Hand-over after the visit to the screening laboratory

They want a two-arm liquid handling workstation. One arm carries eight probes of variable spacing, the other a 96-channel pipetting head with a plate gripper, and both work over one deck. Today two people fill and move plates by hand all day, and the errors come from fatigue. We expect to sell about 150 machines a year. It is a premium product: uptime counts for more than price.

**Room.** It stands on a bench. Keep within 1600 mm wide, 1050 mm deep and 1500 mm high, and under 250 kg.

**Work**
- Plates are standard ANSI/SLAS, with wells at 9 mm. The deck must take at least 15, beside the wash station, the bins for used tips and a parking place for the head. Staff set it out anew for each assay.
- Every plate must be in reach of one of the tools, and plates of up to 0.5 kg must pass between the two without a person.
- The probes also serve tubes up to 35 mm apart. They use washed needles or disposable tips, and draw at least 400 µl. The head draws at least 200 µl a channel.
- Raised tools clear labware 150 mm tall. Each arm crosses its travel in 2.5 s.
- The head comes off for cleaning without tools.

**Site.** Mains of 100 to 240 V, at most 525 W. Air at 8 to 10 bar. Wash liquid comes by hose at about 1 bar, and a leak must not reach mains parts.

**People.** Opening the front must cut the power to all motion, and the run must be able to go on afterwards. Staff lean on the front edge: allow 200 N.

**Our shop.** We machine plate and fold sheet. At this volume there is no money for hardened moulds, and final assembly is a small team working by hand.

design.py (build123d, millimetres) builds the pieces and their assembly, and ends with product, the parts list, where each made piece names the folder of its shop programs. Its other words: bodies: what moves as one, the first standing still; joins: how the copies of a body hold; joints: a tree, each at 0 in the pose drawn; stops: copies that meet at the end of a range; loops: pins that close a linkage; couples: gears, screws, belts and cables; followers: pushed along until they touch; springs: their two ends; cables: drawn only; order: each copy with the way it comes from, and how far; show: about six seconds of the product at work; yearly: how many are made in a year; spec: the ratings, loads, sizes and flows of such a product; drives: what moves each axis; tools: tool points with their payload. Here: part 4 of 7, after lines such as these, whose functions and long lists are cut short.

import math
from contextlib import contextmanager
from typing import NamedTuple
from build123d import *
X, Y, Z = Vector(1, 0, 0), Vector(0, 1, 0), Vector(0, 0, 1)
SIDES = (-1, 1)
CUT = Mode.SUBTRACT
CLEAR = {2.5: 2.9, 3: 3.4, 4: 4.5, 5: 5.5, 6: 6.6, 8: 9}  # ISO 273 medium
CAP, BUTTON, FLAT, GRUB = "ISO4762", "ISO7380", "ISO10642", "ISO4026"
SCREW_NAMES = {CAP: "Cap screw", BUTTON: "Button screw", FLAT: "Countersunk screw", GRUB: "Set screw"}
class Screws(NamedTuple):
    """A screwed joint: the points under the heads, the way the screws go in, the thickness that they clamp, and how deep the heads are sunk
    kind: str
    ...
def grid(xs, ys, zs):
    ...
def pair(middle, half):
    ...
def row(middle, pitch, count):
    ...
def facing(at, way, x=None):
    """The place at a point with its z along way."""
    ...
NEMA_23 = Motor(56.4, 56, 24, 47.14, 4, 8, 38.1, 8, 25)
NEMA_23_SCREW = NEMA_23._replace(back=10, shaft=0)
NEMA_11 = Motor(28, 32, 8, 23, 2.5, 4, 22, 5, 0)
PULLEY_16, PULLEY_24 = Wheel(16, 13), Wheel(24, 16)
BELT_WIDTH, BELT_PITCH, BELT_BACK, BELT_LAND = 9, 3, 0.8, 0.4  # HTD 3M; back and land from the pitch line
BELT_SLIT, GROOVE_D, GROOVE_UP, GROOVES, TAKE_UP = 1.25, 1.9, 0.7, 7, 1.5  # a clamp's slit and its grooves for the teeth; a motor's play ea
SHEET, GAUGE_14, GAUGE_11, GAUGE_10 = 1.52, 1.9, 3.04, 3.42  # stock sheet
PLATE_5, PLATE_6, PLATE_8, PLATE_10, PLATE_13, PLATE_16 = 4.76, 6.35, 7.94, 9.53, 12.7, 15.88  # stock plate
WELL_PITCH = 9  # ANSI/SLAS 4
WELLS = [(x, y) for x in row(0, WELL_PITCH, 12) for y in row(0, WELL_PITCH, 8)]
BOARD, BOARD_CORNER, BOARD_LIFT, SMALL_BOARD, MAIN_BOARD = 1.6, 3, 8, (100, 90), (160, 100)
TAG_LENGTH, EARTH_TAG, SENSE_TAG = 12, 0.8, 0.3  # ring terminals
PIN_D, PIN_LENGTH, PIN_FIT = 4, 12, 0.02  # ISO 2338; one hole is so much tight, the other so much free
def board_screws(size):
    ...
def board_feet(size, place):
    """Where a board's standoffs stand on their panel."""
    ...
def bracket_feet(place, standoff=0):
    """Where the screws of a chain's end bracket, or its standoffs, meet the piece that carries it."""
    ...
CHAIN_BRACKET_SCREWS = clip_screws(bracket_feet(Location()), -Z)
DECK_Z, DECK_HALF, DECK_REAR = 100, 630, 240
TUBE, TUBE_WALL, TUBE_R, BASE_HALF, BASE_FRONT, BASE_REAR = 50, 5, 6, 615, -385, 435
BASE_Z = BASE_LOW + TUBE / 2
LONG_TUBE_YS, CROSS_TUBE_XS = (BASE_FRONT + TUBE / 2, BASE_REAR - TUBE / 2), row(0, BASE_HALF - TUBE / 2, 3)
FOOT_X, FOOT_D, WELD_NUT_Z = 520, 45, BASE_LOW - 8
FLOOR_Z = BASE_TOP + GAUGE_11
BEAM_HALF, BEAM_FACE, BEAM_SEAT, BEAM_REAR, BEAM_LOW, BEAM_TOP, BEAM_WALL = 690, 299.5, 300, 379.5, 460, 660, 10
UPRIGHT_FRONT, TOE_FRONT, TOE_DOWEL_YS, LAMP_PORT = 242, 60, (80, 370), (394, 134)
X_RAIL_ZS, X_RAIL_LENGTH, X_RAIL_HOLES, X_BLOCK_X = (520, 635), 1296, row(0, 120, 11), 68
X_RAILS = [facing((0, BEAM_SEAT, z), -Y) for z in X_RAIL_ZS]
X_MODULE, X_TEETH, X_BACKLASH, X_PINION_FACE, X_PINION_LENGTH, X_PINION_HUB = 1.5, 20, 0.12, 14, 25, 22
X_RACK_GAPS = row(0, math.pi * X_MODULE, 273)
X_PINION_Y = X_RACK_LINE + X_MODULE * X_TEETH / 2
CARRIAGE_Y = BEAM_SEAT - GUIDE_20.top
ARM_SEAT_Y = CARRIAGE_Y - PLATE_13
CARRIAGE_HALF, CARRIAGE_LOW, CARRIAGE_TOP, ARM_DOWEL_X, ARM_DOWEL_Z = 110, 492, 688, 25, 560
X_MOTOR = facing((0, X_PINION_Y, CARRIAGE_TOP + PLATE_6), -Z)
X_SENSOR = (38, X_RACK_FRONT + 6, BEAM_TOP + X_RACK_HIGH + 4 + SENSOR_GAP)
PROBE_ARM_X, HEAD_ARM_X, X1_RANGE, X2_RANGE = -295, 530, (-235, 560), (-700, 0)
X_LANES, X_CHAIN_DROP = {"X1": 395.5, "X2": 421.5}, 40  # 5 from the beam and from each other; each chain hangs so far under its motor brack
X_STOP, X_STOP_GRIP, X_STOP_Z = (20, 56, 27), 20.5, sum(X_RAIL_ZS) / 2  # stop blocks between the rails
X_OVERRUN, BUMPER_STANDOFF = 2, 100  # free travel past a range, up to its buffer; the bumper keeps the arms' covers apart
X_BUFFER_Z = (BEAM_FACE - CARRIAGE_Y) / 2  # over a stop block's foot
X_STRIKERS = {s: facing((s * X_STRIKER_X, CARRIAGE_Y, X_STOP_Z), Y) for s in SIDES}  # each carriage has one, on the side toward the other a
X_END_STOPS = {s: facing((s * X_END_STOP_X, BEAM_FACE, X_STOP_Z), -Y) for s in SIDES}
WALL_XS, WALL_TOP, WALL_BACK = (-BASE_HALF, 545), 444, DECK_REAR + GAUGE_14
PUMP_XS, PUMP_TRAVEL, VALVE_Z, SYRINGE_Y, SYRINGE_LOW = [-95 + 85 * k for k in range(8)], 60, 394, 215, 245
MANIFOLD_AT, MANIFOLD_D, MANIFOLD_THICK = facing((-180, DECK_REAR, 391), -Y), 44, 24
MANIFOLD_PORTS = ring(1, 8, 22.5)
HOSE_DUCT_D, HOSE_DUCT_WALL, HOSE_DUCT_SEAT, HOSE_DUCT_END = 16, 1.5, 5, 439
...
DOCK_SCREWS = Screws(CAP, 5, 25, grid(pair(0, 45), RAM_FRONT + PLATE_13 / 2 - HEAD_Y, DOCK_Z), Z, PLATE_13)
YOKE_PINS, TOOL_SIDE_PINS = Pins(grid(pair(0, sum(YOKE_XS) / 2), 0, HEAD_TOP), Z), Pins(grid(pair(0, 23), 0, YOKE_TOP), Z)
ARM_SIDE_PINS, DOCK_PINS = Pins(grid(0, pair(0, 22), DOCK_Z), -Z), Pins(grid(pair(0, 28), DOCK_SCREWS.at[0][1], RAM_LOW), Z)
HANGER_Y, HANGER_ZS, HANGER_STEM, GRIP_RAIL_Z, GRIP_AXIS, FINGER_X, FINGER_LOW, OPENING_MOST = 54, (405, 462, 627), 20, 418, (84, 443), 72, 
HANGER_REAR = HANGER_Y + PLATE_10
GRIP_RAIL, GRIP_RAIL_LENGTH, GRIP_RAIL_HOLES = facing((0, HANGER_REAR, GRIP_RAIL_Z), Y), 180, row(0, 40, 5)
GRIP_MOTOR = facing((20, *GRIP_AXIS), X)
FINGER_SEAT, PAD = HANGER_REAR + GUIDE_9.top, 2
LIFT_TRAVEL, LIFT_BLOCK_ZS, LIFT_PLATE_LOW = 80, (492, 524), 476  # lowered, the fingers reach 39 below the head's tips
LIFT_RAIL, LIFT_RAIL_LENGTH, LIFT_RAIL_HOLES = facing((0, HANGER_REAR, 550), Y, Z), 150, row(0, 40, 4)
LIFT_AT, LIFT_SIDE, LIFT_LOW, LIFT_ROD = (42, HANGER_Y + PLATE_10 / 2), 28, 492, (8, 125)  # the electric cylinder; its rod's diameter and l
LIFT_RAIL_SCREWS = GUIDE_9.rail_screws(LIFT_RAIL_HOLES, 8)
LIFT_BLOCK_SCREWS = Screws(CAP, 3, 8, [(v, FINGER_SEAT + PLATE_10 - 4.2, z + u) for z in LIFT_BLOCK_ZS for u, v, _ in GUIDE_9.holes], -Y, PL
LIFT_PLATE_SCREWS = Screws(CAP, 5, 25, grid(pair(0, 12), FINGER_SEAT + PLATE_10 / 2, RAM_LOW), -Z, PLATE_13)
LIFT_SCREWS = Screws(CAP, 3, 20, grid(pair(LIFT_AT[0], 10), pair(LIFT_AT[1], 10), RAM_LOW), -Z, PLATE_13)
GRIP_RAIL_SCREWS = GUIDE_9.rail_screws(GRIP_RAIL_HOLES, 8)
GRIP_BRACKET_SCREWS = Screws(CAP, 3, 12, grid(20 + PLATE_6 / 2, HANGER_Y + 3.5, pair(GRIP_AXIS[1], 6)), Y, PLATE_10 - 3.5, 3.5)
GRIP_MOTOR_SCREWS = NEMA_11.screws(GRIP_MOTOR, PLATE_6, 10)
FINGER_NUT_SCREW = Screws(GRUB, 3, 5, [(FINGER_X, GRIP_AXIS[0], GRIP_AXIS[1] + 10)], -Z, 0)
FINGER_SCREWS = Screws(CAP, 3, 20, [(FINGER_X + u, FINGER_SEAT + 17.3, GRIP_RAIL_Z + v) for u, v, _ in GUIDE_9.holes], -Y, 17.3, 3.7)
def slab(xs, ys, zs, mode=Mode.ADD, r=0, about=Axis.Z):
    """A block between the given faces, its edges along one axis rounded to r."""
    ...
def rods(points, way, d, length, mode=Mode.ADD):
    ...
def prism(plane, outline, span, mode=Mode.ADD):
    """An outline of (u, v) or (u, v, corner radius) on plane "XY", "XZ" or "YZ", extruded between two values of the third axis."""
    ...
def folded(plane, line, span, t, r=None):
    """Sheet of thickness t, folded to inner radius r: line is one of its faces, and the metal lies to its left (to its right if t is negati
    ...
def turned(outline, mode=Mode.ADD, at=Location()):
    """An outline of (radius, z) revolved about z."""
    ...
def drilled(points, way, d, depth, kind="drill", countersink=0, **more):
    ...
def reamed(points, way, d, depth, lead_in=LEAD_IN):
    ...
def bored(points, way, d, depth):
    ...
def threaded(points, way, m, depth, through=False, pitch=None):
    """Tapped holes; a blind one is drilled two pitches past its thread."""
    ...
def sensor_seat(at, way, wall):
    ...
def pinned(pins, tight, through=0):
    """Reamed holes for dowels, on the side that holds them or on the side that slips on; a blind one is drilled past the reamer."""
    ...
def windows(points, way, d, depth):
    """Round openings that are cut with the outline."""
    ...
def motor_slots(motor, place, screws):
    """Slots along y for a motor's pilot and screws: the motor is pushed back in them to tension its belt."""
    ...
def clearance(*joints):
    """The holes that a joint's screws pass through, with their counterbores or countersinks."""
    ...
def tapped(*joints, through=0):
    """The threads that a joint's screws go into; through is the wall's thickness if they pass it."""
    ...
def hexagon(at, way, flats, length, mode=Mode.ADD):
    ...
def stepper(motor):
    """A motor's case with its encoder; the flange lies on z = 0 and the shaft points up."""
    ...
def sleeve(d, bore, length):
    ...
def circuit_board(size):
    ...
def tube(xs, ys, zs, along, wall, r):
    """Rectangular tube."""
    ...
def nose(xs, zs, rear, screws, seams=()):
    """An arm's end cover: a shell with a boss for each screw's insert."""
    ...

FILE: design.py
def insert_spots(screws):
    return [Vector(p) + screws.way * screws.grip for p in screws.at]


def make_probe_nose():
    return nose(*PROBE_NOSE, PROBE_NOSE_SCREWS, NOSE_SEAMS)


def make_tower_collar():
    with BuildPart() as part:
        slab(COLLAR_X, COLLAR_Y, (ARM_TOP, COLLAR_TOP), r=3)
        slab((COLLAR_X[0] + 18, COLLAR_X[1] - 18), (COLLAR_Y[0] + 3, COLLAR_Y[1] - 3), (ARM_TOP, COLLAR_TOP - 4), CUT, 7)
        tapped(COLLAR_SCREWS[1])
    return part.part


def make_board_panel():
    w = VENTED_HALF - SHEET
    with BuildPart() as part:
        folded("XY", [(-w, 300), (-w, ARM_SEAT_Y), (w, ARM_SEAT_Y), (w, 300)], (VENTED_LOW + 3, VENTED_TOP - 26), GAUGE_11)
        slab(pair(0, w - 8), (ARM_SEAT_Y, PANEL_REAR), (VENTED_TOP - 30, VENTED_TOP - 10))
        slab(pair(0, 36), (ARM_SEAT_Y, PANEL_REAR), (720, 840), CUT, 8, Axis.Y)  # cable way
        clearance(PANEL_SCREWS)
        tapped(*VENTED_SCREWS, through=GAUGE_11)
        threaded([p for at in ARM_BOARDS for p in board_feet(SMALL_BOARD, at)], Y, 3, GAUGE_11, True)
    return part.part


def make_vented_tower():
    w = VENTED_HALF
    with BuildPart() as part:
        folded("XY", [(-w, VENTED_REAR), (-w, VENTED_FRONT), (w, VENTED_FRONT), (w, VENTED_REAR)], (VENTED_LOW, VENTED_TOP), SHEET, 3)
        slab(pair(0, w), (VENTED_FRONT, VENTED_FRONT + 8), (VENTED_LOW, VENTED_BROW), CUT)
        for z in VENT_ZS:
            slab(pair(0, VENT_HALF), (VENTED_FRONT, VENTED_FRONT + SHEET), pair(z, 2), CUT, 1.9, Axis.Y)
        clearance(*VENTED_SCREWS, *VENTED_LID_SCREWS)
    return part.part


def lid(xs, ys, top, low, screws):
    """Top and back of a tower, between its sides, with a tapped flange for each side."""
    t = GAUGE_11
    folded("XZ", [(xs[0], top - 22), (xs[0], top), (xs[1], top), (xs[1], top - 22)], (ys[0] + 12, ys[1] - 10), -t)
    folded("YZ", [(ys[0] + 0.5, top), (ys[1], top), (ys[1], low)], (xs[0] + 2 * t + 0.5, xs[1] - 2 * t - 0.5), -t)
    slab((xs[0] + 0.3, xs[1] - 0.3), (ys[1] - t, ys[1]), (low, top - 10))
    tapped(*screws, through=t)


def make_vented_tower_lid():
    with BuildPart() as part:
        lid(pair(0, VENTED_HALF - SHEET), (VENTED_FRONT + SHEET, VENTED_REAR), VENTED_TOP, VENTED_LOW + 25, VENTED_LID_SCREWS)
    return part.part


# ---------------------------------------------------------------- head arm
def make_head_back_plate():
    half = [(GIRDER_OUT, GIRDER_LOW), (GIRDER_OUT, SADDLE_TOP, 3), (GIRDER_X, SADDLE_TOP, 3), (GIRDER_X, CARRIAGE_TOP, 8)]
    with BuildPart() as part:
        prism("XZ", half + [(-u, *v) for u, *v in half[::-1]], (BACK_Y, ARM_SEAT_Y))
        slab((-62, 30), (BACK_Y, ARM_SEAT_Y), (580, 660), CUT, 10, Axis.Y)
        clearance(HANG_SCREWS, Y2_PLATE_SCREWS, *GIRDER_BACK_SCREWS.values())
        reamed(grid(pair(0, ARM_DOWEL_X), ARM_SEAT_Y, ARM_DOWEL_Z), -Y, 6.02, PLATE_10)
        tapped(PLATE_CLIP_SCREW, through=PLATE_10)
        threaded(Y2_REAR_BUFFERS, Y, 4, PLATE_10, True)
    return part.part


def girder(s):
    with BuildPart() as part:
        slab((s * GIRDER_X, s * GIRDER_OUT), (GIRDER_FRONT, BACK_Y), (GIRDER_LOW, GIRDER_TOP))
        for y in row(-30, 170, 3):
            slab((s * GIRDER_X, s * (GIRDER_OUT - 4)), pair(y, 78), (GIRDER_LOW + 18, GIRDER_TOP - 26), CUT, 12, Axis.X)
        tapped(GIRDER_BACK_SCREWS[s], BROW_SCREWS.only(lambda x, y, z: x * s > 0), Y2_RAIL_SCREWS.seen_from(Y2_RAILS[s > 0].inverse()), Y2_IDLER_SCREW if s > 0 else GUARD_SCREWS)
        if s < 0:
            clearance(CHAIN_SHELF_SCREWS)
    return part.part


def make_left_girder():
    return girder(-1)


def make_right_girder():
    return girder(1)

def make_chain_shelf():
    """Carries the Y2 chain's lower run and the cables behind it, over the head and beside the ram"""
    wide, ys = CHAIN_SHELF
    with BuildPart() as part:
        slab((-GIRDER_X, wide - GIRDER_X), ys, (CHAIN_SHELF_TOP - PLATE_6, CHAIN_SHELF_TOP))
        tapped(CHAIN_SHELF_SCREWS)
        threaded(bracket_feet(SHELF_BRACKET), -Z, 4, PLATE_6, True)
    return part.part


def make_head_front_plate():
    w = GIRDER_OUT
    with BuildPart() as part:
        prism("XZ", [(-w, 438), (-92, 438), (-92, 450), (-54, 450), (w, 575), (w, 790, 6), (-64, 790, 6), (-64, 695, 6), (-w, 695, 6)], (BROW_Y, GIRDER_FRONT))
        slab((-35, 80), (BROW_Y, GIRDER_FRONT), (620, 770), CUT, 12, Axis.Y)
        clearance(BROW_SCREWS, HEAD_NOSE_SCREWS)
        threaded(Y2_BUFFERS, -Y, 4, PLATE_10, True)
    return part.part


def make_head_nose():
    return nose(*HEAD_NOSE, HEAD_NOSE_SCREWS)


def make_head_guard():
    x = -GIRDER_OUT
    with BuildPart() as part:
        folded("XZ", [(x, GIRDER_LOW + 16), (x, GUARD_LOW + 12), (x - 9, GUARD_LOW)], GUARD_YS, -GAUGE_14)
        clearance(GUARD_SCREWS)
    return part.part


def make_y2_motor_plate():
    x = Y2_MOTOR.position.X
    with BuildPart() as part:
        slab((x, x + PLATE_8), (Y2_MOTOR_Y - 30, BACK_Y), pair(Y2_BELT_Z, 30))
        motor_slots(NEMA_23, Y2_MOTOR, Y2_MOTOR_SCREWS)
        tapped(Y2_PLATE_SCREWS)
    return part.part


def make_saddle():
    with BuildPart() as part:
        slab(pair(0, 122), (-297, -137), (SADDLE_Z, SADDLE_TOP), r=4)
        slab(pair(0, RAM_HALF + 3), (RAM_FRONT - 4, PILLAR_Y - 1), (SADDLE_Z, SADDLE_TOP), CUT, 4)
        slab(pair(0, 48), (-215, -155), (SADDLE_Z, SADDLE_TOP), CUT, 10)  # the screw and the cables pass here
        clearance(SADDLE_SCREWS, CHEEK_FOOT_SCREWS)
        pinned(CHEEK_PINS, True, PLATE_13)
        tapped(Y2_CLAMP_SCREWS, through=PLATE_13)
        threaded(bracket_feet(SADDLE_BRACKET, Y2_CHAIN_DROP), Z, 4, PLATE_13, True)
    return part.part


def make_y2_belt_clamp():
    """Seven of the belt's teeth lie in its grooves."""
    z, y = Y2_BELT_Z + PULLEY_24.r, Y2_CLAMP_SCREWS.at[0][1] + 6
    with BuildPart() as part:
        slab((61, Y2_BELT_X + 5.5), pair(y, 12), (SADDLE_Z - Y2_CLAMP_SCREWS.grip, SADDLE_Z))
        drilled(grid(Y2_BELT_X + 5.5, row(y, BELT_PITCH, GROOVES), z - GROOVE_UP), -X, GROOVE_D, 5.5 + BELT_WIDTH / 2)
        slab((Y2_BELT_X - BELT_WIDTH / 2, Y2_BELT_X + 6), pair(y, 12), (z + BELT_BACK - BELT_SLIT, z + BELT_BACK), CUT)
        clearance(Y2_CLAMP_SCREWS)
    return part.part


def make_tower_cheek():
    """Drawn on the right; the left one is the same, moved across."""
    right = lambda x, y, z: x > 0
    with BuildPart() as part:
        slab((PILLAR_HALF, CHEEK_OUT), CHEEK_YS, (SADDLE_TOP, PILLAR_TOP))
        slab((PILLAR_HALF, CHEEK_OUT), (-215, -162), (785, 830), CUT, 10, Axis.X)
        windows([(CHEEK_OUT, *CHAIN_PORT)], -X, CHAIN_PORT_D, PLATE_10)
        clearance(PILLAR_SCREWS[1])
        tapped(CHEEK_FOOT_SCREWS.only(right), NUT_PLATE_SCREWS.only(right))
        tapped(DUCT_SCREWS, through=PLATE_10)
        threaded([(CHEEK_OUT, y, z) for y, z in SLEEVE_SPOTS], -X, 4, PLATE_10, True)
        sensor_seat((CHEEK_OUT, *Z_SENSOR[1:]), -X, PLATE_10)
        pinned(CHEEK_PINS.only(right), False)
        reamed([(CHEEK_OUT, y, z) for _, y, z in PILLAR_PINS[1].at], -X, PIN_D - PIN_FIT, PLATE_10)
    return part.part


def make_tower_pillar():
    with BuildPart() as part:
        slab(pair(0, PILLAR_HALF), (PILLAR_Y, PILLAR_Y + PLATE_13), (SADDLE_TOP, PILLAR_TOP))
        slab(pair(0, 20), (PILLAR_Y, PILLAR_Y + PLATE_13), (730, 840), CUT, 10, Axis.Y)
        clearance(RAM_BLOCK_SCREWS)
        tapped(*PILLAR_SCREWS)
        for pins in PILLAR_PINS:
            pinned(pins, False)
    return part.part


def make_ram():
    with BuildPart() as part:
        slab(pair(0, RAM_HALF), (RAM_FRONT, RAM_REAR), (RAM_LOW, RAM_TOP))
        for z in row((RAM_LOW + RAM_TOP) / 2, 128, 3):
            slab(pair(0, 26), (RAM_FRONT, RAM_REAR), pair(z, 52), CUT, 12, Axis.Y)
        tapped(*[RAM_RAIL_SCREWS.seen_from(at.inverse()) for at in RAM_RAILS], through=PLATE_13)
        tapped(BRACKET_SCREWS, Z_FLAG, DOCK_SCREWS.seen_from(Pos(0, -HEAD_Y, 0)))
        pinned(DOCK_PINS.seen_from(Pos(0, -HEAD_Y, 0)), False)
    return part.part


def make_nut_plate():
    with BuildPart() as part:
        slab(pair(0, CHEEK_OUT), (PILLAR_Y + 1, CHEEK_YS[1]), (PILLAR_TOP, PILLAR_TOP + PLATE_13), r=4)
        drilled([(0, SCREW_Y, PILLAR_TOP + PLATE_13)], -Z, SCREW_D + 4, PLATE_13)
        clearance(NUT_PLATE_SCREWS)
        tapped(BALL_NUT_SCREWS, through=PLATE_13)
    return part.part


def make_ball_screw():
    """16 x 5, its thread drawn plain."""
    with BuildPart() as part:
        turned([(0, SCREW_LOW), (7, SCREW_LOW), (SCREW_D / 2, SCREW_LOW + 1), (SCREW_D / 2, RAM_TOP), (6, RAM_TOP), (6, BRACKET_TOP + 26), (5, BRACKET_TOP + 26), (5, COUPLING_Z - 0.5), (0, COUPLING_Z - 0.5)])
    return part.part


def make_ball_nut():
    with BuildPart() as part:
        turned([(8.02, PILLAR_TOP - 50), (14, PILLAR_TOP - 50), (14, PILLAR_TOP - 10), (24, PILLAR_TOP - 10), (24, PILLAR_TOP), (8.02, PILLAR_TOP)])
        rods([(x, y - SCREW_Y, z) for x, y, z in BALL_NUT_SCREWS.at], Z, 5.5, 10, CUT)
    return part.part


def make_screw_bracket():
    with BuildPart() as part:
        slab(pair(0, RAM_HALF), (RAM_FRONT, SCREW_Y + 42), (RAM_TOP, BRACKET_TOP), r=4)
        bored([(0, SCREW_Y, BRACKET_TOP)], -Z, 36.02, PLATE_13)
        clearance(BRACKET_SCREWS)
        tapped(SUPPORT_SCREWS, STOOL_SCREWS, MAST_SCREWS, through=PLATE_13)
    return part.part


def make_support_housing():
    """FK12: a pair of angular contact bearings in a flanged housing."""
    with BuildPart() as part:
        slab(pair(0, 22), pair(0, 22), (BRACKET_TOP, BRACKET_TOP + 15), r=5)
        rods([(0, 0, RAM_TOP + 1)], Z, 36, PLATE_13)
        turned([(0, RAM_TOP), (9.05, RAM_TOP), (9.05, RAM_TOP + 6), (12.05, RAM_TOP + 6), (12.05, BRACKET_TOP + 10), (9.05, BRACKET_TOP + 10), (9.05, BRACKET_TOP + 15), (0, BRACKET_TOP + 15)], CUT)
        rods([(x, y - SCREW_Y, z) for x, y, z in SUPPORT_SCREWS.at], -Z, 4.5, 15, CUT)
    return part.part


def make_support_rings():
    """Its inner rings, collars and lock nut."""
    with BuildPart() as part:
        turned([(6, RAM_TOP), (9, RAM_TOP), (9, RAM_TOP + 6.03), (12, RAM_TOP + 6.03), (12, BRACKET_TOP + 9.97), (9, BRACKET_TOP + 9.97), (9, BRACKET_TOP + 16), (10.5, BRACKET_TOP + 16), (10.5, BRACKET_TOP + 24), (6, BRACKET_TOP + 24)])
    return part.part


def make_bellows_coupling():
    folds = [p for z in row(0, 3, 4) for p in ((12.5, z - 0.9), (10, z - 0.9), (10, z + 0.9), (12.5, z + 0.9))]
    with BuildPart() as part:
        turned([(5, -14), (12.5, -14), *folds, (12.5, 14), (4, 14), (4, 0), (5, 0)])
    return part.part


def make_motor_stool():
    with BuildPart() as part:
        slab(pair(0, STOOL_HALF + 6), pair(SCREW_Y, STOOL_HALF + 6), (STOOL_Z, STOOL_Z + PLATE_6), r=6)
        bored([Z_MOTOR.position], -Z, NEMA_23.pilot + 0.1, PLATE_6)
        clearance(RAM_MOTOR_SCREWS)
        drilled(STOOL_SCREWS.at, -Z, CLEAR[5], PLATE_6)
    return part.part


def make_stool_leg():
    return sleeve(10, 6, STOOL_Z - BRACKET_TOP)


def make_hood_mast():
    top = HOOD_ZS[1] - GAUGE_11
    with BuildPart() as part:
        folded("YZ", [(MAST_Y - 24, BRACKET_TOP), (MAST_Y, BRACKET_TOP), (MAST_Y, top), (MAST_Y - 24, top)], pair(0, 58), GAUGE_11)
        clearance(MAST_SCREWS)
        tapped(HOOD_TOP_SCREWS, through=GAUGE_11)
        threaded(board_feet(SMALL_BOARD, RAM_BOARD), Y, 3, GAUGE_11, True)
    return part.part


def make_tower_sleeve():
    (a, b), (front, rear) = SLEEVE_XS, SLEEVE_YS
    with BuildPart() as part:
        folded("XY", [(a, rear), (a, front), (b, front), (b, rear)], SLEEVE_ZS, SHEET, 6)
        slab((a, a + SHEET), (SLEEVE_STEP[0], rear + 10), (SLEEVE_STEP[1], SLEEVE_ZS[1] + 10), CUT, 3, Axis.X)
        for s in STRAP_SCREWS:
            drilled([Vector(p) + s.way * SHEET for p in s.at], s.way, CLEAR[3], SHEET)
        windows(GROMMETS, Y, 24, SHEET)
        windows([(b, *CHAIN_PORT)], -X, CHAIN_PORT_D, SHEET)
        slab((b - SHEET, b), CHAIN_SLOT_YS, (CHAIN_SLOT_LOW, SLEEVE_ZS[1] + 10), CUT, 8, Axis.X)
        clearance(*SLEEVE_SCREWS, *SLEEVE_BACK_SCREWS)
        windows([(b, y, z) for _, y, z in DUCT_SCREWS.at], -X, 11, SHEET)
    return part.part


def make_sleeve_back():
    a, b, rear = SLEEVE_XS[0] + SHEET, SLEEVE_XS[1] - SHEET, SLEEVE_YS[1]
    with BuildPart() as part:
        folded("XY", [(a, rear - 22), (a, rear), (b, rear), (b, rear - 22)], SLEEVE_ZS, -GAUGE_11)
        slab((a - 10, a + 14), (rear - 30, rear), (SLEEVE_STEP[1], SLEEVE_ZS[1] + 10), CUT)
        tapped(*SLEEVE_BACK_SCREWS, through=GAUGE_11)
    return part.part


def make_sleeve_strap():
    a, front = SLEEVE_XS[0], SLEEVE_YS[0]
    with BuildPart() as part:
        folded("XY", [(a, STRAP_ENDS[1]), (a, front), (STRAP_ENDS[0], front)], STRAP_ZS, -SHEET, 6 + SHEET)
        clearance(*[s._replace(grip=SHEET) for s in STRAP_SCREWS])
    return part.part


def make_blanking_grommet():
    with BuildPart() as part:
        turned([(0, -1), (9, -1), (10, 2), (14, 2), (14, 0), (12, 0), (12, -SHEET), (12.6, -SHEET), (11, -5), (9.5, -5), (9.5, -2.5), (0, -2.5)])
    return part.part


def make_hood():
    (a, b), (front, rear) = HOOD_XS, HOOD_YS
    with BuildPart() as part:
        folded("XY", [(a, rear), (a, front), (b, front), (b, rear)], HOOD_ZS, SHEET, 8)
        for x in (a, b):
            slab(pair(x, HOOD_NOTCH[0]), pair(front, HOOD_NOTCH[0]), pair(HOOD_ZS[1], HOOD_NOTCH[1]), CUT)
        windows([(b, CHAIN_FRONT, HOOD_PORT_Z)], -X, SHEET_PORT_D, SHEET)
        clearance(*HOOD_SCREWS, SHROUD_SCREWS, CHAIN_HOOD_SCREWS)
    return part.part


def make_hood_lid():
    with BuildPart() as part:
        lid((HOOD_XS[0] + SHEET, HOOD_XS[1] - SHEET), (HOOD_YS[0] + SHEET + 1, HOOD_YS[1]), HOOD_ZS[1], HOOD_ZS[0], HOOD_SCREWS)
        clearance(HOOD_TOP_SCREWS)
    return part.part


def make_chain_duct():
    with BuildPart() as part:
        tube(DUCT_XS, DUCT_YS, DUCT_ZS, Axis.Z, DUCT_WALL, 3)
        slab((DUCT_XS[0], DUCT_XS[0] + DUCT_WALL), CHAIN_SLOT_YS, (CHAIN_SLOT_LOW, DUCT_ZS[1] + 10), CUT, 8, Axis.X)
        drilled([(DUCT_XS[0], *CHAIN_PORT)], X, CHAIN_PORT_D + 1, DUCT_WALL)
        clearance(DUCT_SCREWS._replace(grip=DUCT_WALL), CHAIN_DUCT_SCREWS)
    return part.part


def make_duct_spacer():
    return sleeve(10, 5, DUCT_XS[0] - CHEEK_OUT)


def make_chain_shroud():
    x, (front, rear), t = HOOD_XS[1], SHROUD_YS, GAUGE_11
    with BuildPart() as part:
        folded("XY", [(x, front - 21), (x, front + t), (SHROUD_OUT - t, front + t), (SHROUD_OUT - t, rear - t), (x, rear - t), (x, rear + 21)], SHROUD_ZS, -t)
        tapped(SHROUD_SCREWS, through=t)
    return part.part


def chain_links(y, low, top):
    """The links at one end of the cable chain, which stay straight over the whole stroke."""
    h = CHAIN_THICK / 2
    slab(CHAIN_XS, pair(y, h), (low, top))
    slab((CHAIN_XS[0] + 3, CHAIN_XS[1] - 3), pair(y, h - 3), (low, top), CUT)
    for z in range(low + 30, top - 5, 25):
        for s in SIDES:
            slab(CHAIN_XS, (y + s * h, y + s * (h - 1.5)), pair(z, 0.75), CUT)


def make_chain_moving_end():
    with BuildPart() as part:
        chain_links(CHAIN_FRONT, CHAIN_ENDS[0], CHAIN_Z)
        slab((HOOD_XS[1], CHAIN_XS[0] + 1), pair(CHAIN_FRONT, CHAIN_THICK / 2), (CHAIN_ENDS[0], CHAIN_ENDS[0] + 14))  # end bracket
        rods([(HOOD_XS[1], y, z) for _, y, z in CHAIN_HOOD_SCREWS.at], X, 3, 8, CUT)
    return part.part


def make_chain_fixed_end():
    with BuildPart() as part:
        chain_links(CHAIN_REAR, CHAIN_ENDS[1], CHAIN_Z - HEAD_TRAVEL // 2)
        rods([(x, DUCT_YS[1] - DUCT_WALL, z) for x, _, z in CHAIN_DUCT_SCREWS.at], -Y, 3, 3, CUT)
    return part.part


# ---------------------------------------------------------------- 96-channel head
def wells(z):
    return [(x, y, z) for x, y in WELLS]


def make_cylinder_block():
    with BuildPart() as part:
        slab(pair(0, HEAD_HALF), pair(0, HEAD_DEEP), FLANGE_ZS, r=4)
        slab(pair(0, STEP_HALF[0]), pair(0, STEP_HALF[1]), (STEP_Z, FLANGE_ZS[0]), r=7)
        drilled(wells(FLANGE_ZS[1]), -Z, SEAL_SEAT_D, SEAL_SEAT, "counterbore")
        drilled(wells(FLANGE_ZS[1]), -Z, BORE_D, FLANGE_ZS[1] - BORE_FLOOR, "counterbore")
        reamed(wells(STEP_Z), Z, round(NOZZLE_SPIGOT[0]), BORE_FLOOR - STEP_Z, 0.2)
        reamed([(x, y, FLANGE_ZS[1]) for x, y, _ in STRIPPER_RODS], -Z, 5.1, FLANGE_ZS[1] - FLANGE_ZS[0])
        bored(HEAD_POSTS, -Z, POST_D + PIN_FIT, POST_SEAT)
        clearance(POST_LOW_SCREWS)
        tapped(RETAINER_SCREWS, HEAD_TAG_SCREWS)
    return part.part


def make_nozzle():
    """Pressed into the block up to its shoulder at z = 0, with retaining compound as a seal. Its cone finds a tip that stands 1 off, and its O-ring holds and seals it."""
    r, (nose, cone), (spigot, long), (root, wide), low, seal = NOZZLE_D / 2, NOZZLE_NOSE, NOZZLE_SPIGOT, TIP_SEAL_GROOVE, NOZZLE_Z - STEP_Z, TIP_SEAL_Z - STEP_Z
    groove = [(r, seal + wide / 2), (root / 2, seal + wide / 2), (root / 2, seal - wide / 2), (r, seal - wide / 2)]
    with BuildPart() as part:
        turned([(NOZZLE_BORE / 2, long), (spigot / 2 - 0.2, long), (spigot / 2, long - 0.5), (spigot / 2, 0), (r, 0), *groove, (r, low + cone), (nose / 2, low), (NOZZLE_BORE / 2, low)])
    return part.part


def make_head_tag():
    with BuildPart() as part:
        slab(HEAD_TAG, (-HEAD_DEEP - NAMEPLATE_THICK, -HEAD_DEEP), pair(HEAD_TAG_Z, 5), r=2, about=Axis.Y)
        clearance(HEAD_TAG_SCREWS)
    return part.part


def make_seal_retainer():
    z = FLANGE_ZS[1]
    with BuildPart() as part:
        slab(pair(0, PAD_HALF[0]), pair(0, PAD_HALF[1]), (z, z + PLATE_5), r=3)
        drilled(wells(z + PLATE_5), -Z, PISTON_D + 0.4, PLATE_5)
        clearance(RETAINER_SCREWS)
    return part.part


def make_piston_plate():
    low, top = PISTON_PLATE_ZS
    with BuildPart() as part:
        slab(pair(0, 93), pair(0, 47), PISTON_PLATE_ZS, r=8)
        slab(pair(0, 6 * WELL_PITCH + 0.5), pair(0, 4 * WELL_PITCH + 0.5), (PISTON_SEAT, top), CUT, 4)
        drilled(wells(PISTON_SEAT), -Z, PISTON_D + 0.1, PISTON_SEAT - low)
        reamed([(x, y, top) for x, y, _ in HEAD_POSTS], -Z, 14, top - low)
        tapped(PLUNGER_NUT_SCREWS, through=PISTON_SEAT - low)
        tapped(KEEPER_SCREWS, through=top - low)
        threaded([(*PLUNGER_SENSOR[:2], top)], -Z, 4, top - low, True)
    return part.part


def make_piston():
    r, head = PISTON_D / 2, PISTON_HEAD_D / 2
    with BuildPart() as part:
        turned([(0, -PISTON_LENGTH), (r - 0.4, -PISTON_LENGTH), (r, 1 - PISTON_LENGTH), (r, -PISTON_HEAD), (head, -PISTON_HEAD), (head, 0), (0, 0)])
    return part.part


def make_piston_keeper():
    """Shuts the pistons' heads in; sideways they float, and the seals centre them."""
    with BuildPart() as part:
        slab(pair(0, PAD_HALF[0]), pair(0, PAD_HALF[1]), (PISTON_PLATE_ZS[1], KEEPER_TOP), r=3)
        windows([(0, 0, KEEPER_TOP)], -Z, NUT_SPACER[1], GAUGE_11)
        drilled([(x, y, KEEPER_TOP) for x, y, _ in PLUNGER_NUT_SCREWS.at], -Z, CLEAR[3], GAUGE_11)
        clearance(KEEPER_SCREWS)
    return part.part


def make_head_post():
    """Its ends stand in bored seats."""
    high = POST_LENGTH
    with BuildPart() as part:
        turned([(0, 0), (4.5, 0), (POST_D / 2, 0.5), (POST_D / 2, high - 0.5), (4.5, high), (0, high)])
        threaded([(0, 0, 0)], Z, 5, POST_THREAD)
        threaded([(0, 0, high)], -Z, 5, POST_THREAD)
    return part.part


def make_nut_spacer():
    with BuildPart() as part:
        add(Pos(0, 0, KEEPER_TOP) * sleeve(*NUT_SPACER, PLUNGER_NUT_Z - KEEPER_TOP))
        drilled([(x, y, PLUNGER_NUT_Z) for x, y, _ in PLUNGER_NUT_SCREWS.at], -Z, CLEAR[3], PLUNGER_NUT_Z - KEEPER_TOP)
    return part.part


def make_plunger_nut():
    z = PLUNGER_NUT_Z
    with BuildPart() as part:
        turned([(4.02, z), (12.5, z), (12.5, z + 3.5), (5.5, z + 3.5), (5.5, z + 15), (4.02, z + 15)])
        rods(PLUNGER_NUT_SCREWS.at, -Z, 3.4, 3.5, CUT)
    return part.part


def make_plunger_screw():
    """Tr8 x 2, in the motor's coordinates."""
    with BuildPart() as part:
        turned([(0, -19.95), (4, -19.95), (4, HEAD_TOP - PLUNGER_SCREW_END), (0, HEAD_TOP - PLUNGER_SCREW_END)])
    return part.part


def make_head_top_plate():
    with BuildPart() as part:
        slab(pair(0, 92), pair(0, 44), (HEAD_TOP_Z, HEAD_TOP), r=6)
        slab(pair(LIFT_AT[0], LIFT_SIDE / 2 + 10), pair(LIFT_AT[1], LIFT_SIDE / 2 + 4), (HEAD_TOP_Z, HEAD_TOP), CUT, 7)  # the gripper's cylinder passes here as the head is changed
        bored([PLUNGER_MOTOR.position], -Z, NEMA_23_SCREW.pilot + 0.1, PLATE_10)
        bored([(x, y, HEAD_TOP_Z) for x, y, _ in HEAD_POSTS], Z, POST_D + PIN_FIT, POST_SEAT)
        clearance(POST_TOP_SCREWS, PLUNGER_MOTOR_SCREWS, YOKE_SCREWS)
        pinned(YOKE_PINS, True, PLATE_10)
        sensor_seat((*PLUNGER_SENSOR[:2], HEAD_TOP), -Z, PLATE_10)
    return part.part


def make_head_yoke():
    (inner, outer), under = YOKE_XS, YOKE_TOP - YOKE_BRIDGE
    half = [(inner, under, 7), (inner, HEAD_TOP), (outer, HEAD_TOP), (outer, YOKE_TOP, 6)]
    with BuildPart() as part:
        prism("XZ", half + [(-u, *v) for u, *v in half[::-1]], pair(0, 23))
        tapped(YOKE_SCREWS)
        tapped(TOOL_SIDE_SCREWS, through=YOKE_BRIDGE)
        pinned(YOKE_PINS, False)
        pinned(TOOL_SIDE_PINS, True, YOKE_BRIDGE + 1)
    return part.part


def make_stripper():
    with BuildPart() as part:
        slab(pair(0, HEAD_HALF + 1), pair(0, HEAD_DEEP), STRIPPER_ZS, r=4)
        slab(pair(0, STEP_HALF[0] + 0.5), pair(0, STEP_HALF[1] + 0.5), (STEP_Z, STRIPPER_ZS[1]), CUT, 7)
        drilled(wells(STEP_Z), -Z, NOZZLE_D + 0.7, STEP_Z - STRIPPER_ZS[0])
        threaded(STRIPPER_RODS, -Z, 4, 10)
        drilled([(x, y, STRIPPER_ZS[0]) for x, y, _ in DOCK_PEGS], Z, 8.2, STRIPPER_ZS[1] - STRIPPER_ZS[0], countersink=10.2)  # for the dock's pegs
    return part.part


def make_stripper_rod():
    with BuildPart() as part:
        turned([(0, -8), (2, -8), (2, 0), (2.5, 0), (2.5, ROD_SHOULDER), (4.5, ROD_SHOULDER), (4.5, ROD_SHOULDER + 4), (0, ROD_SHOULDER + 4)])
        hexagon((0, 0, ROD_SHOULDER + 4), -Z, 2.5, 2.5, CUT)
    return part.part

def make_stripper_spring():
    return sleeve(SPRING_D, SPRING_D - 2 * SPRING_WIRE, SPRING_FITTED)


def make_changer_tool_side():
    with BuildPart() as part:
        turned([(10, YOKE_TOP), (CHANGER_D / 2, YOKE_TOP), (CHANGER_D / 2, CHANGER_JOINT), (12, CHANGER_JOINT), (10, CHANGER_JOINT - 2)])
        clearance(TOOL_SIDE_SCREWS)
        rods(TOOL_SIDE_PINS.at, Z, PIN_D + PIN_FIT, 7, CUT)
    return part.part


def make_changer_arm_side():
    with BuildPart() as part:
        turned([(0, YOKE_TOP + 1), (8, YOKE_TOP + 1), (10, YOKE_TOP + 4), (10, CHANGER_JOINT), (CHANGER_D / 2, CHANGER_JOINT), (CHANGER_D / 2, DOCK_Z), (0, DOCK_Z)])
        rods([(x, y, DOCK_Z) for x, y, _ in ARM_SIDE_SCREWS.at], -Z, 4, 9, CUT)
        rods(ARM_SIDE_PINS.at, -Z, PIN_D + PIN_FIT, 7, CUT)
    return part.part


def make_dock_plate():
    """Its notch clears the cables from the Y2 chain."""
    w, front, rear = 58, -32, FINGER_SEAT + PLATE_10
    with BuildPart() as part:
        prism("XY", [(-w, front, 4), (w, front, 4), (w, rear, 4), (-26, rear, 4), (-26, 60, 7), (-w, 60, 4)], (DOCK_Z, RAM_LOW))
        slab(pair(0, 18), (33, 51), (DOCK_Z, RAM_LOW), CUT, 7)  # cable way
        clearance(ARM_SIDE_SCREWS, DOCK_SCREWS, LIFT_PLATE_SCREWS, LIFT_SCREWS)
        threaded(RAM_BUFFERS, -Z, 4, PLATE_13, True)
        for pins in (ARM_SIDE_PINS, DOCK_PINS):
            pinned(pins, True, PLATE_13)
    return part.part


# ---------------------------------------------------------------- gripper
def make_gripper_hanger():
    low, shoulder, top = HANGER_ZS
    with BuildPart() as part:
        half = [(95, low, 3), (95, shoulder, 3), (HANGER_STEM, shoulder, 8), (HANGER_STEM, top, 3)]
        prism("XZ", half + [(-u, *v) for u, *v in half[::-1]], (HANGER_Y, HANGER_REAR))
        clearance(GRIP_BRACKET_SCREWS)
        tapped(GRIP_RAIL_SCREWS.seen_from(GRIP_RAIL.inverse()), LIFT_RAIL_SCREWS.seen_from(LIFT_RAIL.inverse()), through=PLATE_10)
        threaded([(*LIFT_AT, shoulder)], -Z, 4, 10)
    return part.part


def make_lift_plate():
    with BuildPart() as part:
        slab(pair(0, HANGER_STEM), (FINGER_SEAT, FINGER_SEAT + PLATE_10), (LIFT_PLATE_LOW, DOCK_Z))
        clearance(LIFT_BLOCK_SCREWS)
        tapped(LIFT_PLATE_SCREWS)
    return part.part


def make_lift_cylinder():
    with BuildPart() as part:
        slab(*[pair(v, LIFT_SIDE / 2) for v in LIFT_AT], (LIFT_LOW, DOCK_Z), r=2)
        rods([(*LIFT_AT, LIFT_LOW)], Z, LIFT_ROD[0] + 0.06, HANGER_ZS[1] + LIFT_ROD[1] + 1 - LIFT_LOW, CUT)
        rods([(x, y, DOCK_Z) for x, y, _ in LIFT_SCREWS.at], -Z, 3, 9, CUT)
    return part.part


def make_lift_rod():
    foot = [(*LIFT_AT, HANGER_ZS[1])]
    with BuildPart() as part:
        rods(foot, Z, *LIFT_ROD)
        rods(foot, -Z, 4, 8)
    return part.part


def make_gripper_bracket():
    x = GRIP_MOTOR.position.X
    with BuildPart() as part:
        slab((x, x + PLATE_6), (HANGER_REAR, GRIP_AXIS[0] + 16), pair(GRIP_AXIS[1], 16))
        bored([GRIP_MOTOR.position], X, NEMA_11.pilot + 0.1, PLATE_6)
        clearance(GRIP_MOTOR_SCREWS)
        tapped(GRIP_BRACKET_SCREWS)
    return part.part


def make_gripper_motor():
    with BuildPart() as part:
        add(stepper(NEMA_11))
        rods([(0, 0, 2)], -Z, NEMA_11.d + 0.1, 50, CUT)
    return part.part


def make_gripper_screw():
    """A right-hand thread on one side of the motor and a left-hand one on the other."""
    with BuildPart() as part:
        rods([(0, 0, -GRIP_MOTOR.position.X - FINGER_X - 12)], Z, NEMA_11.d, 2 * FINGER_X + 24)
        for z in (1.65, -NEMA_11.long - NEMA_11.back - 2.05):
            rods([(0, 0, z)], Z, 8, 2)
    return part.part


def finger(s):
    inner = OPENING_MOST / 2 + PAD
    with BuildPart() as part:
        prism("XZ", [(s * u, *v) for u, *v in [(inner, FINGER_LOW), (inner + 5, FINGER_LOW), (FINGER_X + 10, 400), (FINGER_X + 10, 453), (FINGER_X - 10, 453), (FINGER_X - 10, 404), (inner, 396, 4)]], (FINGER_SEAT, FINGER_SEAT + 21))
        reamed([(s * (FINGER_X + 10), *GRIP_AXIS)], -s * X, 10, 20)
        threaded([(s * FINGER_X, *FINGER_NUT_SCREW.at[0][1:])], -Z, 3, 5.4, True)
        clearance(FINGER_SCREWS.seen_from(Pos((1 - s) * FINGER_X, 0, 0)))
    return part.part


def make_left_finger():
    return finger(-1)


def make_right_finger():
    return finger(1)


def make_finger_pad():
    with BuildPart() as part:
        slab((0, PAD), (FINGER_SEAT, FINGER_SEAT + 21), (FINGER_LOW, FINGER_LOW + 14))
    return part.part


# ---------------------------------------------------------------- circuit boards
def make_controller_board():
    return circuit_board(MAIN_BOARD)


def make_drive_board():
    return circuit_board(SMALL_BOARD)


def make_level_board():
    return circuit_board(SMALL_BOARD)


# ---------------------------------------------------------------- assembly, in the order in which it is done
places, bodies, benches = {}, {"frame": []}, [[]]
joins, joints, loops, couples, drives, stops, springs, followers = ([] for _ in range(8))
HOME = Location()


def copy_of(piece, at, body):
    places.setdefault(piece, []).append(at)
    name = f"{piece}-{len(places[piece])}"
    bodies.setdefault(body, []).append(name)
    return name


def step(names, way, travel=None):
    benches[-1].append({"put": list(names), **({"from": tuple(way), "travel": travel or 60} if isinstance(way, Vector) else way)})
    return names


def fit(piece, at, body, way, travel=None):
    """Puts one copy in from that way, and gives its name."""
    return step([copy_of(piece, at, body)], way, travel)[0]


def fit_all(piece, spots, body, way, travel=None):
    return step([copy_of(piece, at, body) for at in spots], way, travel)


def fit_unit(at, way, *parts, travel=None):
    """The (piece, body) parts of one bought unit."""
    return step([copy_of(piece, at, body) for piece, body in parts], way, travel)


def screw_up(at, body, *sets):
    """On the arms, screws into metal are set with medium threadlocker."""
    for s in sets:
        out = (at * Pos(-s.way)).position - at.position
        fit_all(f"{SCREW_NAMES[s.kind]} M{s.m:g}x{s.length:g}", [at * facing(p, -s.way) for p in s.at], body, out, s.length + s.sunk + 2)


def screw_from(at, body, screws, side):
    """Screws that are brought in from one side, one by one, before they are driven."""
    for p in screws.at:
        path = {"path": [tuple(screws.way * -(screws.length + screws.sunk + 2)), tuple(side(*p))]}
        fit(f"{SCREW_NAMES[screws.kind]} M{screws.m:g}x{screws.length:g}", at * facing(p, -screws.way), body, path)


def singly(screws):
    return [screws._replace(at=[p]) for p in screws.at]


@contextmanager
def aside(group, way, travel=None):
    """What is put in here is built on a bench, and then goes in as one."""
    benches.append([])
    yield
    steps = benches.pop()
    benches[-1].append({"group": group, "steps": steps})
    step(["@" + group], way, travel)


def point(at, x=0, y=0, z=0):
    return tuple((at * Pos(x, y, z)).position)


def slide(name, on, at, axis, span, **more):
    joints.append({"name": name, "type": "slide", "on": on, "moves": more.pop("moves", name), "at": tuple(at), "axis": tuple(axis), "range": list(span), **more})


def hinge(name, on, at, axis, **more):
    joints.append({"name": name, "type": "hinge", "on": on, "moves": name, "at": tuple(at), "axis": tuple(axis), **more})


def drive(joint, by, rated, peak, speed, **more):
    drives.append({"joint": joint, "by": list(by), "rated": rated, "peak": peak, "speed": speed, **more})


def unit_couple(rotor, joint, ratio, screw, nut):
    couples.append({"follows": rotor, "drive": joint, "ratio": ratio, "between": [screw, nut], "unit": True})


def pulley_screw(motor):
    """Bears on the flat of the motor's shaft, in the pulley's coordinates."""
    return Screws(GRUB, 3, 4, [(motor.d / 2 + 3.5, 0, BELT_WIDTH / 2 + 5)], -X, 0)


def fit_sensor(at, body, face):
    """A home sensor in its tapped hole, locked by a thin nut on the face that lies so far behind its own."""
    way = Plane(at).z_dir
    fit("Home sensor", at, body, way)
    fit("Sensor nut", at * Pos(0, 0, face), body, way, 30)


def fit_pins(at, body, pins, host, way=None):
    """Dowels, pressed in to half their length."""
    spots = [at * facing(Vector(p) - pins.way * PIN_LENGTH / 2, pins.way) for p in pins.at]
    joins.extend([pin, host, "press"] for pin in fit_all("Small dowel", spots, body, way or pins.way, 20))


def fit_changer_pins(body, pins, host):
    """For a half of the changer, whose holes come as bought: a dowel places it, and a diamond pin, its lands square to the line between the two, clocks it."""
    first, second = (Vector(p) for p in pins.at)
    fit_pins(HEAD, body, pins._replace(at=pins.at[:1]), host)
    spot = HEAD * facing(second - pins.way * PIN_LENGTH / 2, pins.way, (second - first).normalized())
    joins.append([fit("Diamond pin", spot, body, pins.way, 20), host, "press"])


def fit_buffer(at, body, length):
    """A rubber buffer on a standoff."""
    way = Plane(at).z_dir
    fit(f"Standoff {length}", at, body, way, 15)
    fit("Buffer", at * Pos(0, 0, length), body, way, 15)


def fit_x_stop(at, body, host):
    """A stop block, on two dowels that take the blow."""
    way = Plane(at).z_dir
    fit_pins(at, body, X_STOP_PINS, host, way)
    fit("X stop block", at, body, way, 20)
    screw_up(at, body, X_STOP_SCREWS)


def x_buffer_seat(at, s):
    return at * facing((s * X_STOP[0] / 2, 0, X_BUFFER_Z), s * X)


def fit_clips(at, body, screws, *sides):
    """P-clips, each with its eye to one side of its screw."""
    fit_all("Cable clip", [at * facing(Vector(p) + screws.way * screws.grip, -screws.way, side) for p, side in zip(screws.at, sides)], body, -screws.way, 20)
    screw_up(at, body, screws)


def fit_chain_bracket(piece, at, body, standoff=0):
    way = Plane(at).z_dir
    if standoff:
        fit_all(f"Standoff {standoff}", [facing(p, way) for p in bracket_feet(at, standoff)], body, way, 15)
    fit(piece, at, body, way, 25)
    screw_up(at, body, CHAIN_BRACKET_SCREWS)


def earth_seats(piece):
    """Where the tags lie on the inside of a piece."""
    studs = EARTH_STUDS[piece]
    return [facing(Vector(p) + studs.way * studs.grip, studs.way) for p in studs.at]


def fit_earth(piece):
    way = EARTH_STUDS[piece].way
    screw_up(HOME, "frame", EARTH_STUDS[piece])
    fit_all("Earth tag", earth_seats(piece), "frame", way, 15)
    fit_all("Nut M4", [at * Pos(0, 0, EARTH_TAG) for at in earth_seats(piece)], "frame", way, 15)


def fit_nose(piece, at, body, screws):
    with aside(piece, -Y):
        shell = fit(piece, at, body, -Y)
        joins.extend([insert, shell, "press"] for insert in fit_all("Nose insert", [at * facing(p, Y) for p in insert_spots(screws)], body, Y, 12))  # knurled, and sunk in hot
    screw_from(at, body, screws, lambda x, y, z: X * math.copysign(160, x))


def mount_board(piece, size, at, body):
    up = Plane(at).z_dir
    fit_all("Board standoff", [facing(p, up) for p in board_feet(size, at)], body, up, 12)
    fit(piece, at, body, up, 30)
    screw_up(at, body, board_screws(size))


def build_frame():
    front = fit("Front tube", HOME, "frame", Z)
    crosses = fit_all("Cross tube", [Pos(x, 0, 0) for x in CROSS_TUBE_XS], "frame", Y)
    rear = fit("Rear tube", HOME, "frame", Y)
    joins.extend([cross, long, "weld"] for cross in crosses for long in (front, rear))
    for y, long in zip(LONG_TUBE_YS, (front, rear)):
        joins.extend([boss, long, "weld"] for boss in fit_all("Weld nut", [Pos(x, y, WELD_NUT_Z) for x in pair(0, FOOT_X)], "frame", -Z, 15))
    joins.append([fit("Lead bush", facing((FLOOR_PORT[0], BASE_FRONT, BASE_Z), Y), "frame", -Y), front, "snap"])
    fit_all("Levelling foot", [Pos(x, y, 0) for x in pair(0, FOOT_X) for y in LONG_TUBE_YS], "frame", -Z, 30)
    with aside("deck", Z):
        fit("Deck", HOME, "frame", Z)
        fit("Wash bowl", Pos(*BOWL_SPOT, DECK_Z), "frame", Z)
        screw_up(Pos(*BOWL_SPOT, DECK_Z), "frame", BOWL_SCREWS)
        fit("Drain nipple", facing((*BOWL_SPOT, DECK_Z), -Z), "frame", -Z, 40)
        fit_earth("Deck")
    screw_up(HOME, "frame", DECK_SCREWS)
    with aside("electronics", Z):
        floor = fit("Electronics floor", HOME, "frame", Z)
        joins.extend([bush, floor, "snap"] for bush in fit_all("Floor bush", [facing((*port, FLOOR_Z), -Z) for port in (FLOOR_PORT, DOCK_FLOOR_PORT)], "frame", Z, 15))
        fit_earth("Electronics floor")
        for name, unit in UNITS.items():
            fit_all(name, unit.places, "frame", Z)
        screw_up(HOME, "frame", *UNIT_SCREWS)
        fit("Wall post", HOME, "frame", Z)
        screw_up(HOME, "frame", POST_FOOT_SCREW)
        mount_board("Controller board", MAIN_BOARD, MAIN_BOARD_AT, "frame")
    screw_up(HOME, "frame", FLOOR_SCREWS)
    for s, hand in zip(SIDES, ("Left", "Right")):
        with aside(f"{hand} upright", s * X):
            plate = fit(f"{hand} upright", HOME, "frame", s * X)
            joins.extend([pin, plate, "press"] for pin in fit_all("Dowel", [facing(p, -s * X) for p in grid(s * (BASE_HALF + PLATE_13), TOE_DOWEL_YS, BASE_Z)], "frame", s * X, 25))
            if s < 0:
                joins.append([fit("Lamp bush", facing((-BASE_HALF - PLATE_13, *LAMP_PORT), X), "frame", -X, 20), plate, "snap"])
                fit_earth("Left upright")
        screw_up(HOME, "frame", UPRIGHT_SCREWS[s])
    with aside("pump wall", Z, 380):
        wall = fit("Pump wall", HOME, "frame", Z)
        joins.extend([boss, wall, "press"] for boss in fit_all("Clinch nut", [facing((x, WALL_BACK, z), Y) for x in PUMP_XS for _, _, z in PUMP_SCREWS.at], "frame", Y, 15))
        manifold, seat = fit("Manifold", MANIFOLD_AT, "frame", -Y), facing(point(MANIFOLD_AT, z=HOSE_DUCT_SEAT), Y)
        screw_up(MANIFOLD_AT, "frame", MANIFOLD_SCREWS)
        fit("Feed seal", seat, "frame", Y, 20)
        fit("Feed pipe", seat * Pos(0, 0, FEED_SEAL), "frame", Y, 30)
        joins.append([fit("Hose duct", seat, "frame", Y, FEED_LENGTH + 5), manifold, "press"])
        fit_earth("Pump wall")
        for u, v in MANIFOLD_PORTS:
            at = MANIFOLD_AT * facing((u * MANIFOLD_D / 2, v * MANIFOLD_D / 2, MANIFOLD_THICK - 7), Vector(u, v, 0), Z)
            fit("Tube fitting", at, "frame", Plane(at).z_dir, 12)
    screw_from(HOME, "frame", WALL_SCREWS, lambda x, y, z: Z * 150)
    screw_up(HOME, "frame", WALL_POST_SCREWS, WALL_END_SCREWS)
    for k, x in enumerate(PUMP_XS):
        at, body = Pos(x, 0, 0), f"syringe {k + 1}"
        case, _, _, plunger = fit_unit(at, -Y, ("Pump body", "frame"), ("Pump valve", "frame"), ("Syringe barrel", "frame"), ("Syringe plunger", body), travel=130)
        screw_up(at, "frame", PUMP_SCREWS)
        slide(body, "frame", (x, SYRINGE_Y, SYRINGE_LOW), Z, (-PUMP_TRAVEL, 0))
        drive(body, (case, plunger), 80, 120, 60)
    with aside("X beam", Z, 220):
        beam = fit("X beam", HOME, "frame", Z)
        for at in X_RAILS:
            fit("X rail", at, "frame", -Y)
            screw_up(at, "frame", X_RAIL_SCREWS)
        for s, at in X_END_STOPS.items():
            fit_x_stop(at, "frame", beam)
            fit("Large buffer", x_buffer_seat(at, -s), "frame", -s * X, 15)
        rack = fit("X rack", HOME, "frame", Z)
        screw_up(HOME, "frame", X_RACK_SCREWS, X_FLAGS)
    screw_up(HOME, "frame", BEAM_SCREWS)
    with aside("rear cover", Y, 90):
        cover = fit("Rear cover", HOME, "frame", Y)
        for piece, p in zip(("Cable gland", "Cable gland", "Hose gland"), TRAY_PORTS):
            fit(piece, Pos(*p), "frame", Z, 20)
            fit("Gland nut", facing(Vector(p) - Z * SHEET, -Z), "frame", -Z, 15)
        joins.extend([boss, cover, "press"] for boss in fit_all("Clinch nut", [facing((x, BASE_REAR, z), -Y) for x, _, z in HATCH_SCREWS.at], "frame", -Y, 15))
        for at in TRAY_BRACKETS.values():
            fit_chain_bracket("Chain bracket", at, "frame")
        fit_clips(HOME, "frame", WASTE_CLIP_SCREWS, X, X)
        for screws in (TRAY_CHAIN_SCREWS, WASTE_CLIP_SCREWS):
            fit_all("Nut M4", [facing(Vector(p) + screws.way * (screws.grip + SHEET), screws.way) for p in screws.at], "frame", screws.way, 15)
        for piece, at, way, screws in (("Mains inlet", INLET_AT, Y, INLET_SCREWS), ("USB socket", USB_AT, -Y, SOCKET_SCREWS),
                                       ("Air inlet", AIR_AT, -Y, SOCKET_SCREWS), ("Wash pump socket", WASH_AT, -Y, SOCKET_SCREWS)):
            fit(piece, at, "frame", way)
            screw_up(at, "frame", screws)
        fit_all("Nut M3", [INLET_AT * facing((x, 0, -SHEET), -Z) for x, _, _ in INLET_SCREWS.at], "frame", -Y, 15)
        fit_earth("Rear cover")
    screw_up(HOME, "frame", REAR_SCREWS, REAR_SIDE_SCREWS)
    fit("Feed nipple", FEED_AT, "frame", Y, 20)
    with aside("rear hatch", Y):
        fit("Rear hatch", HOME, "frame", Y)
        fit("Fan", FAN_AT, "frame", -Y)
        screw_up(FAN_AT, "frame", FAN_SCREWS)
        fit_earth("Rear hatch")
    screw_up(HOME, "frame", HATCH_SCREWS)
    return rack


def build_x_carriage(axis, arm, x, span, rack, force, speed, **more):
    at, rotor, r = Pos(x, 0, 0), f"{axis} pinion", X_MODULE * X_TEETH / 2
    end = 1 if x > 0 else -1
    for u in (-end * X_BLOCK_X, end * X_BLOCK_X):
        fit_all("Rail block 20", [rail_at * Pos(x + u, 0, 0) for rail_at in X_RAILS], arm, end * X, BEAM_HALF + 20 - abs(x + u))
    with aside(f"{axis} carriage", -Y):
        plate, striker = fit("X carriage", at, arm, Y), at * X_STRIKERS[-end]
        fit_x_stop(striker, arm, plate)
        if end > 0:
            fit("Bumper standoff", x_buffer_seat(striker, -1), arm, -X, 15)
            fit("Large buffer", x_buffer_seat(striker, -1) * Pos(0, 0, BUMPER_STANDOFF), arm, -X, 15)
    screw_up(at, arm, X_BLOCK_SCREWS)
    joins.extend([pin, plate, "press"] for pin in fit_all("Dowel", [at * facing(p, -Y) for p in grid(pair(0, ARM_DOWEL_X), ARM_SEAT_Y + 12, ARM_DOWEL_Z)], arm, -Y, 20))
    nearest = min(X_RACK_GAPS, key=lambda gap: abs(gap - x))
    turned_to = (-Y).rotate(Axis.Z, math.degrees((nearest - x) / r))  # a tooth stands in the nearest gap
    with aside(f"{axis} drive", Z):
        fit("X motor bracket", at, arm, Z)
        fit_chain_bracket("Chain bracket", at * ARM_BRACKETS[axis], arm, X_CHAIN_DROP)
        motor = step([copy_of("Geared stepper 23", at * X_MOTOR, arm), copy_of("Geared stepper 23 shaft", facing((at * X_MOTOR).position, -Z, turned_to), rotor)], Z)
        screw_up(at, arm, X_MOTOR_SCREWS)
        seat = facing((x, X_PINION_Y, BEAM_TOP + 1), Z, turned_to)
        pinion = fit("X pinion", seat, rotor, -Z)
        screw_up(seat, rotor, X_PINION_SCREW)
        fit_sensor(at * Pos(*X_SENSOR), arm, CARRIAGE_TOP + PLATE_6 - X_SENSOR[2])
        fit("Pinion guard", at, arm, -Z)
        screw_up(at, arm, *PINION_GUARD_SCREWS)
    screw_up(at, arm, X_BRACKET_SCREWS)
    slide(axis, "frame", (x, CARRIAGE_Y, X_RAIL_ZS[1]), X, span, moves=arm, **more)
    hinge(rotor, arm, (x, X_PINION_Y, BEAM_TOP), Z)
    couples.append({"follows": rotor, "drive": axis, "ratio": -math.degrees(1 / r), "between": [pinion, rack]})
    drive(axis, motor, force, 210, speed)


ARM = Pos(PROBE_ARM_X, 0, 0)
CHANNELS = [f"channel {k + 1}" for k in range(PROBES)]
HANDS = [(-1, 1)[k % 2] for k in range(PROBES)]  # the side of each channel's rack and rail
UPS = [1, -1, -1, 1, 1, -1, -1, 1]  # its rail: top or bottom
CHANNEL_AT = [ARM * Pos(0, y, 0) * Rot(0, 0, 90 - 90 * s) for y, s in zip(PROBE_YS, HANDS)]
SHAFT_AT = [(PROBE_ARM_X + s * SHAFT_X, SHAFT_ZS[k // 2]) for k, s in enumerate(HANDS)]
SPAN_TRAVEL = (PROBES - 1) * (SPAN_MOST - WELL_PITCH)
ANCHOR_AT = {s: ARM * Pos(0, Y_RAIL_MIDDLE, 0) * Rot(0, 0, 90 - 90 * s) * Pos(0, -Y_RAIL_MIDDLE, 0) for s in SIDES}

def build_channels():
    """Blocks with their racks and pinions, and the tongs that space them."""
    pinions = []
    for k, at in enumerate(CHANNEL_AT):
        with aside(CHANNELS[k], Y):
            block = fit("Channel block", at, CHANNELS[k], Y)
            for piece, x in (("Rack bush", RACK_X), ("Rod bush", 0)):
                for z, way in ((BLOCK_TOP, Z), (BLOCK_LOW, -Z)):
                    joins.append([fit(piece, at * facing((x, 0, z), -way), CHANNELS[k], way, 15), block, "press"])
            rack = build_probe(k)
            pinions.append(fit("Z pinion", facing((SHAFT_AT[k][0], PROBE_YS[k], SHAFT_AT[k][1]), -Y), f"pinion {k + 1}", Y, 20))
            for s in SIDES:
                seat = facing((SHAFT_AT[k][0], PROBE_YS[k] + s * BLOCK_HALF, SHAFT_AT[k][1]), s * Y)
                outer, inner = fit_unit(seat, s * Y, ("Pinion bearing outer", CHANNELS[k]), ("Pinion bearing inner", f"pinion {k + 1}"), travel=15)
                joins.extend([[outer, block, "press"], [inner, pinions[k], "press"]])
        hinge(f"pinion {k + 1}", CHANNELS[k], (SHAFT_AT[k][0], PROBE_YS[k], SHAFT_AT[k][1]), Y)
        couples.append({"follows": f"pinion {k + 1}", "drive": f"Z{k + 1}", "ratio": HANDS[k] * math.degrees(2 / (Z_MODULE * Z_TEETH)), "between": [pinions[k], rack]})
    build_tongs()
    return pinions


def build_tongs():
    """Two layers of links, each link with its bearings and its pin. The outer layer is pressed onto the inner one on a bench, with an anvil behind each pin and inner ring,
    so that no force passes through balls or links. The finished tongs are laid on the blocks, and their pivots slip in."""
    name, pins, rings = lambda k, n: f"link {k + 1}{'ab'[n]}", {}, {}
    shims = lambda n: [fit("Link shim", facing((PROBE_ARM_X + PIVOT_X + n * (LINK_GAP + LINK_BEARING[2]), y, MID_Z), X), CHANNELS[k], X, 15) for k, y in enumerate(PROBE_YS)]
    shims(0)
    with aside("tongs", X, 15):
        for n, s in enumerate(SIDES):
            if n:
                shims(n)  # a dab of grease keeps each on its inner ring
            for k, y in enumerate(PROBE_YS):
                at = facing((PROBE_ARM_X + (PIVOT_X + PIVOT_TOP + s * LINK_GAP) / 2, y, MID_Z), s * X, Vector(0, WELL_PITCH / 2, -s * LINK_RISE).normalized())
                body = name(k, n)
                with aside(body, X, 15):
                    link = fit({0: "End link", PROBES - 1: "Rear link"}.get(k, "Span link"), at, body, X)
                    for x, held in [(0, CHANNELS[k])] + [(-LINK_ARM, name(k - 1, 1 - n))] * (k > 0):
                        outer, rings[k, n] = fit_unit(at * Pos(x, 0, GAUGE_14), s * X, ("Link bearing outer", body), ("Link bearing inner", held), travel=10)
                        joins.append([outer, link, "press"])
                    if k < PROBES - 1:
                        pins[k, n] = fit("Link pin", at * Pos(LINK_ARM, 0, 0), body, -s * X, 10)
                        joins.append([pins[k, n], link, "press"])
                        loops.append({"between": [body, name(k + 1, 1 - n)], "at": point(at, LINK_ARM), "axis": tuple(X)})
                hinge(body, CHANNELS[k], at.position, X)
    joins.extend([pin, rings[k + 1, 1 - n], "press"] for (k, n), pin in pins.items())
    shims(2)
    for k, y in enumerate(PROBE_YS):
        fit("Link pivot", facing((PROBE_ARM_X + PIVOT_TOP, y, MID_Z), X), CHANNELS[k], X, 20)
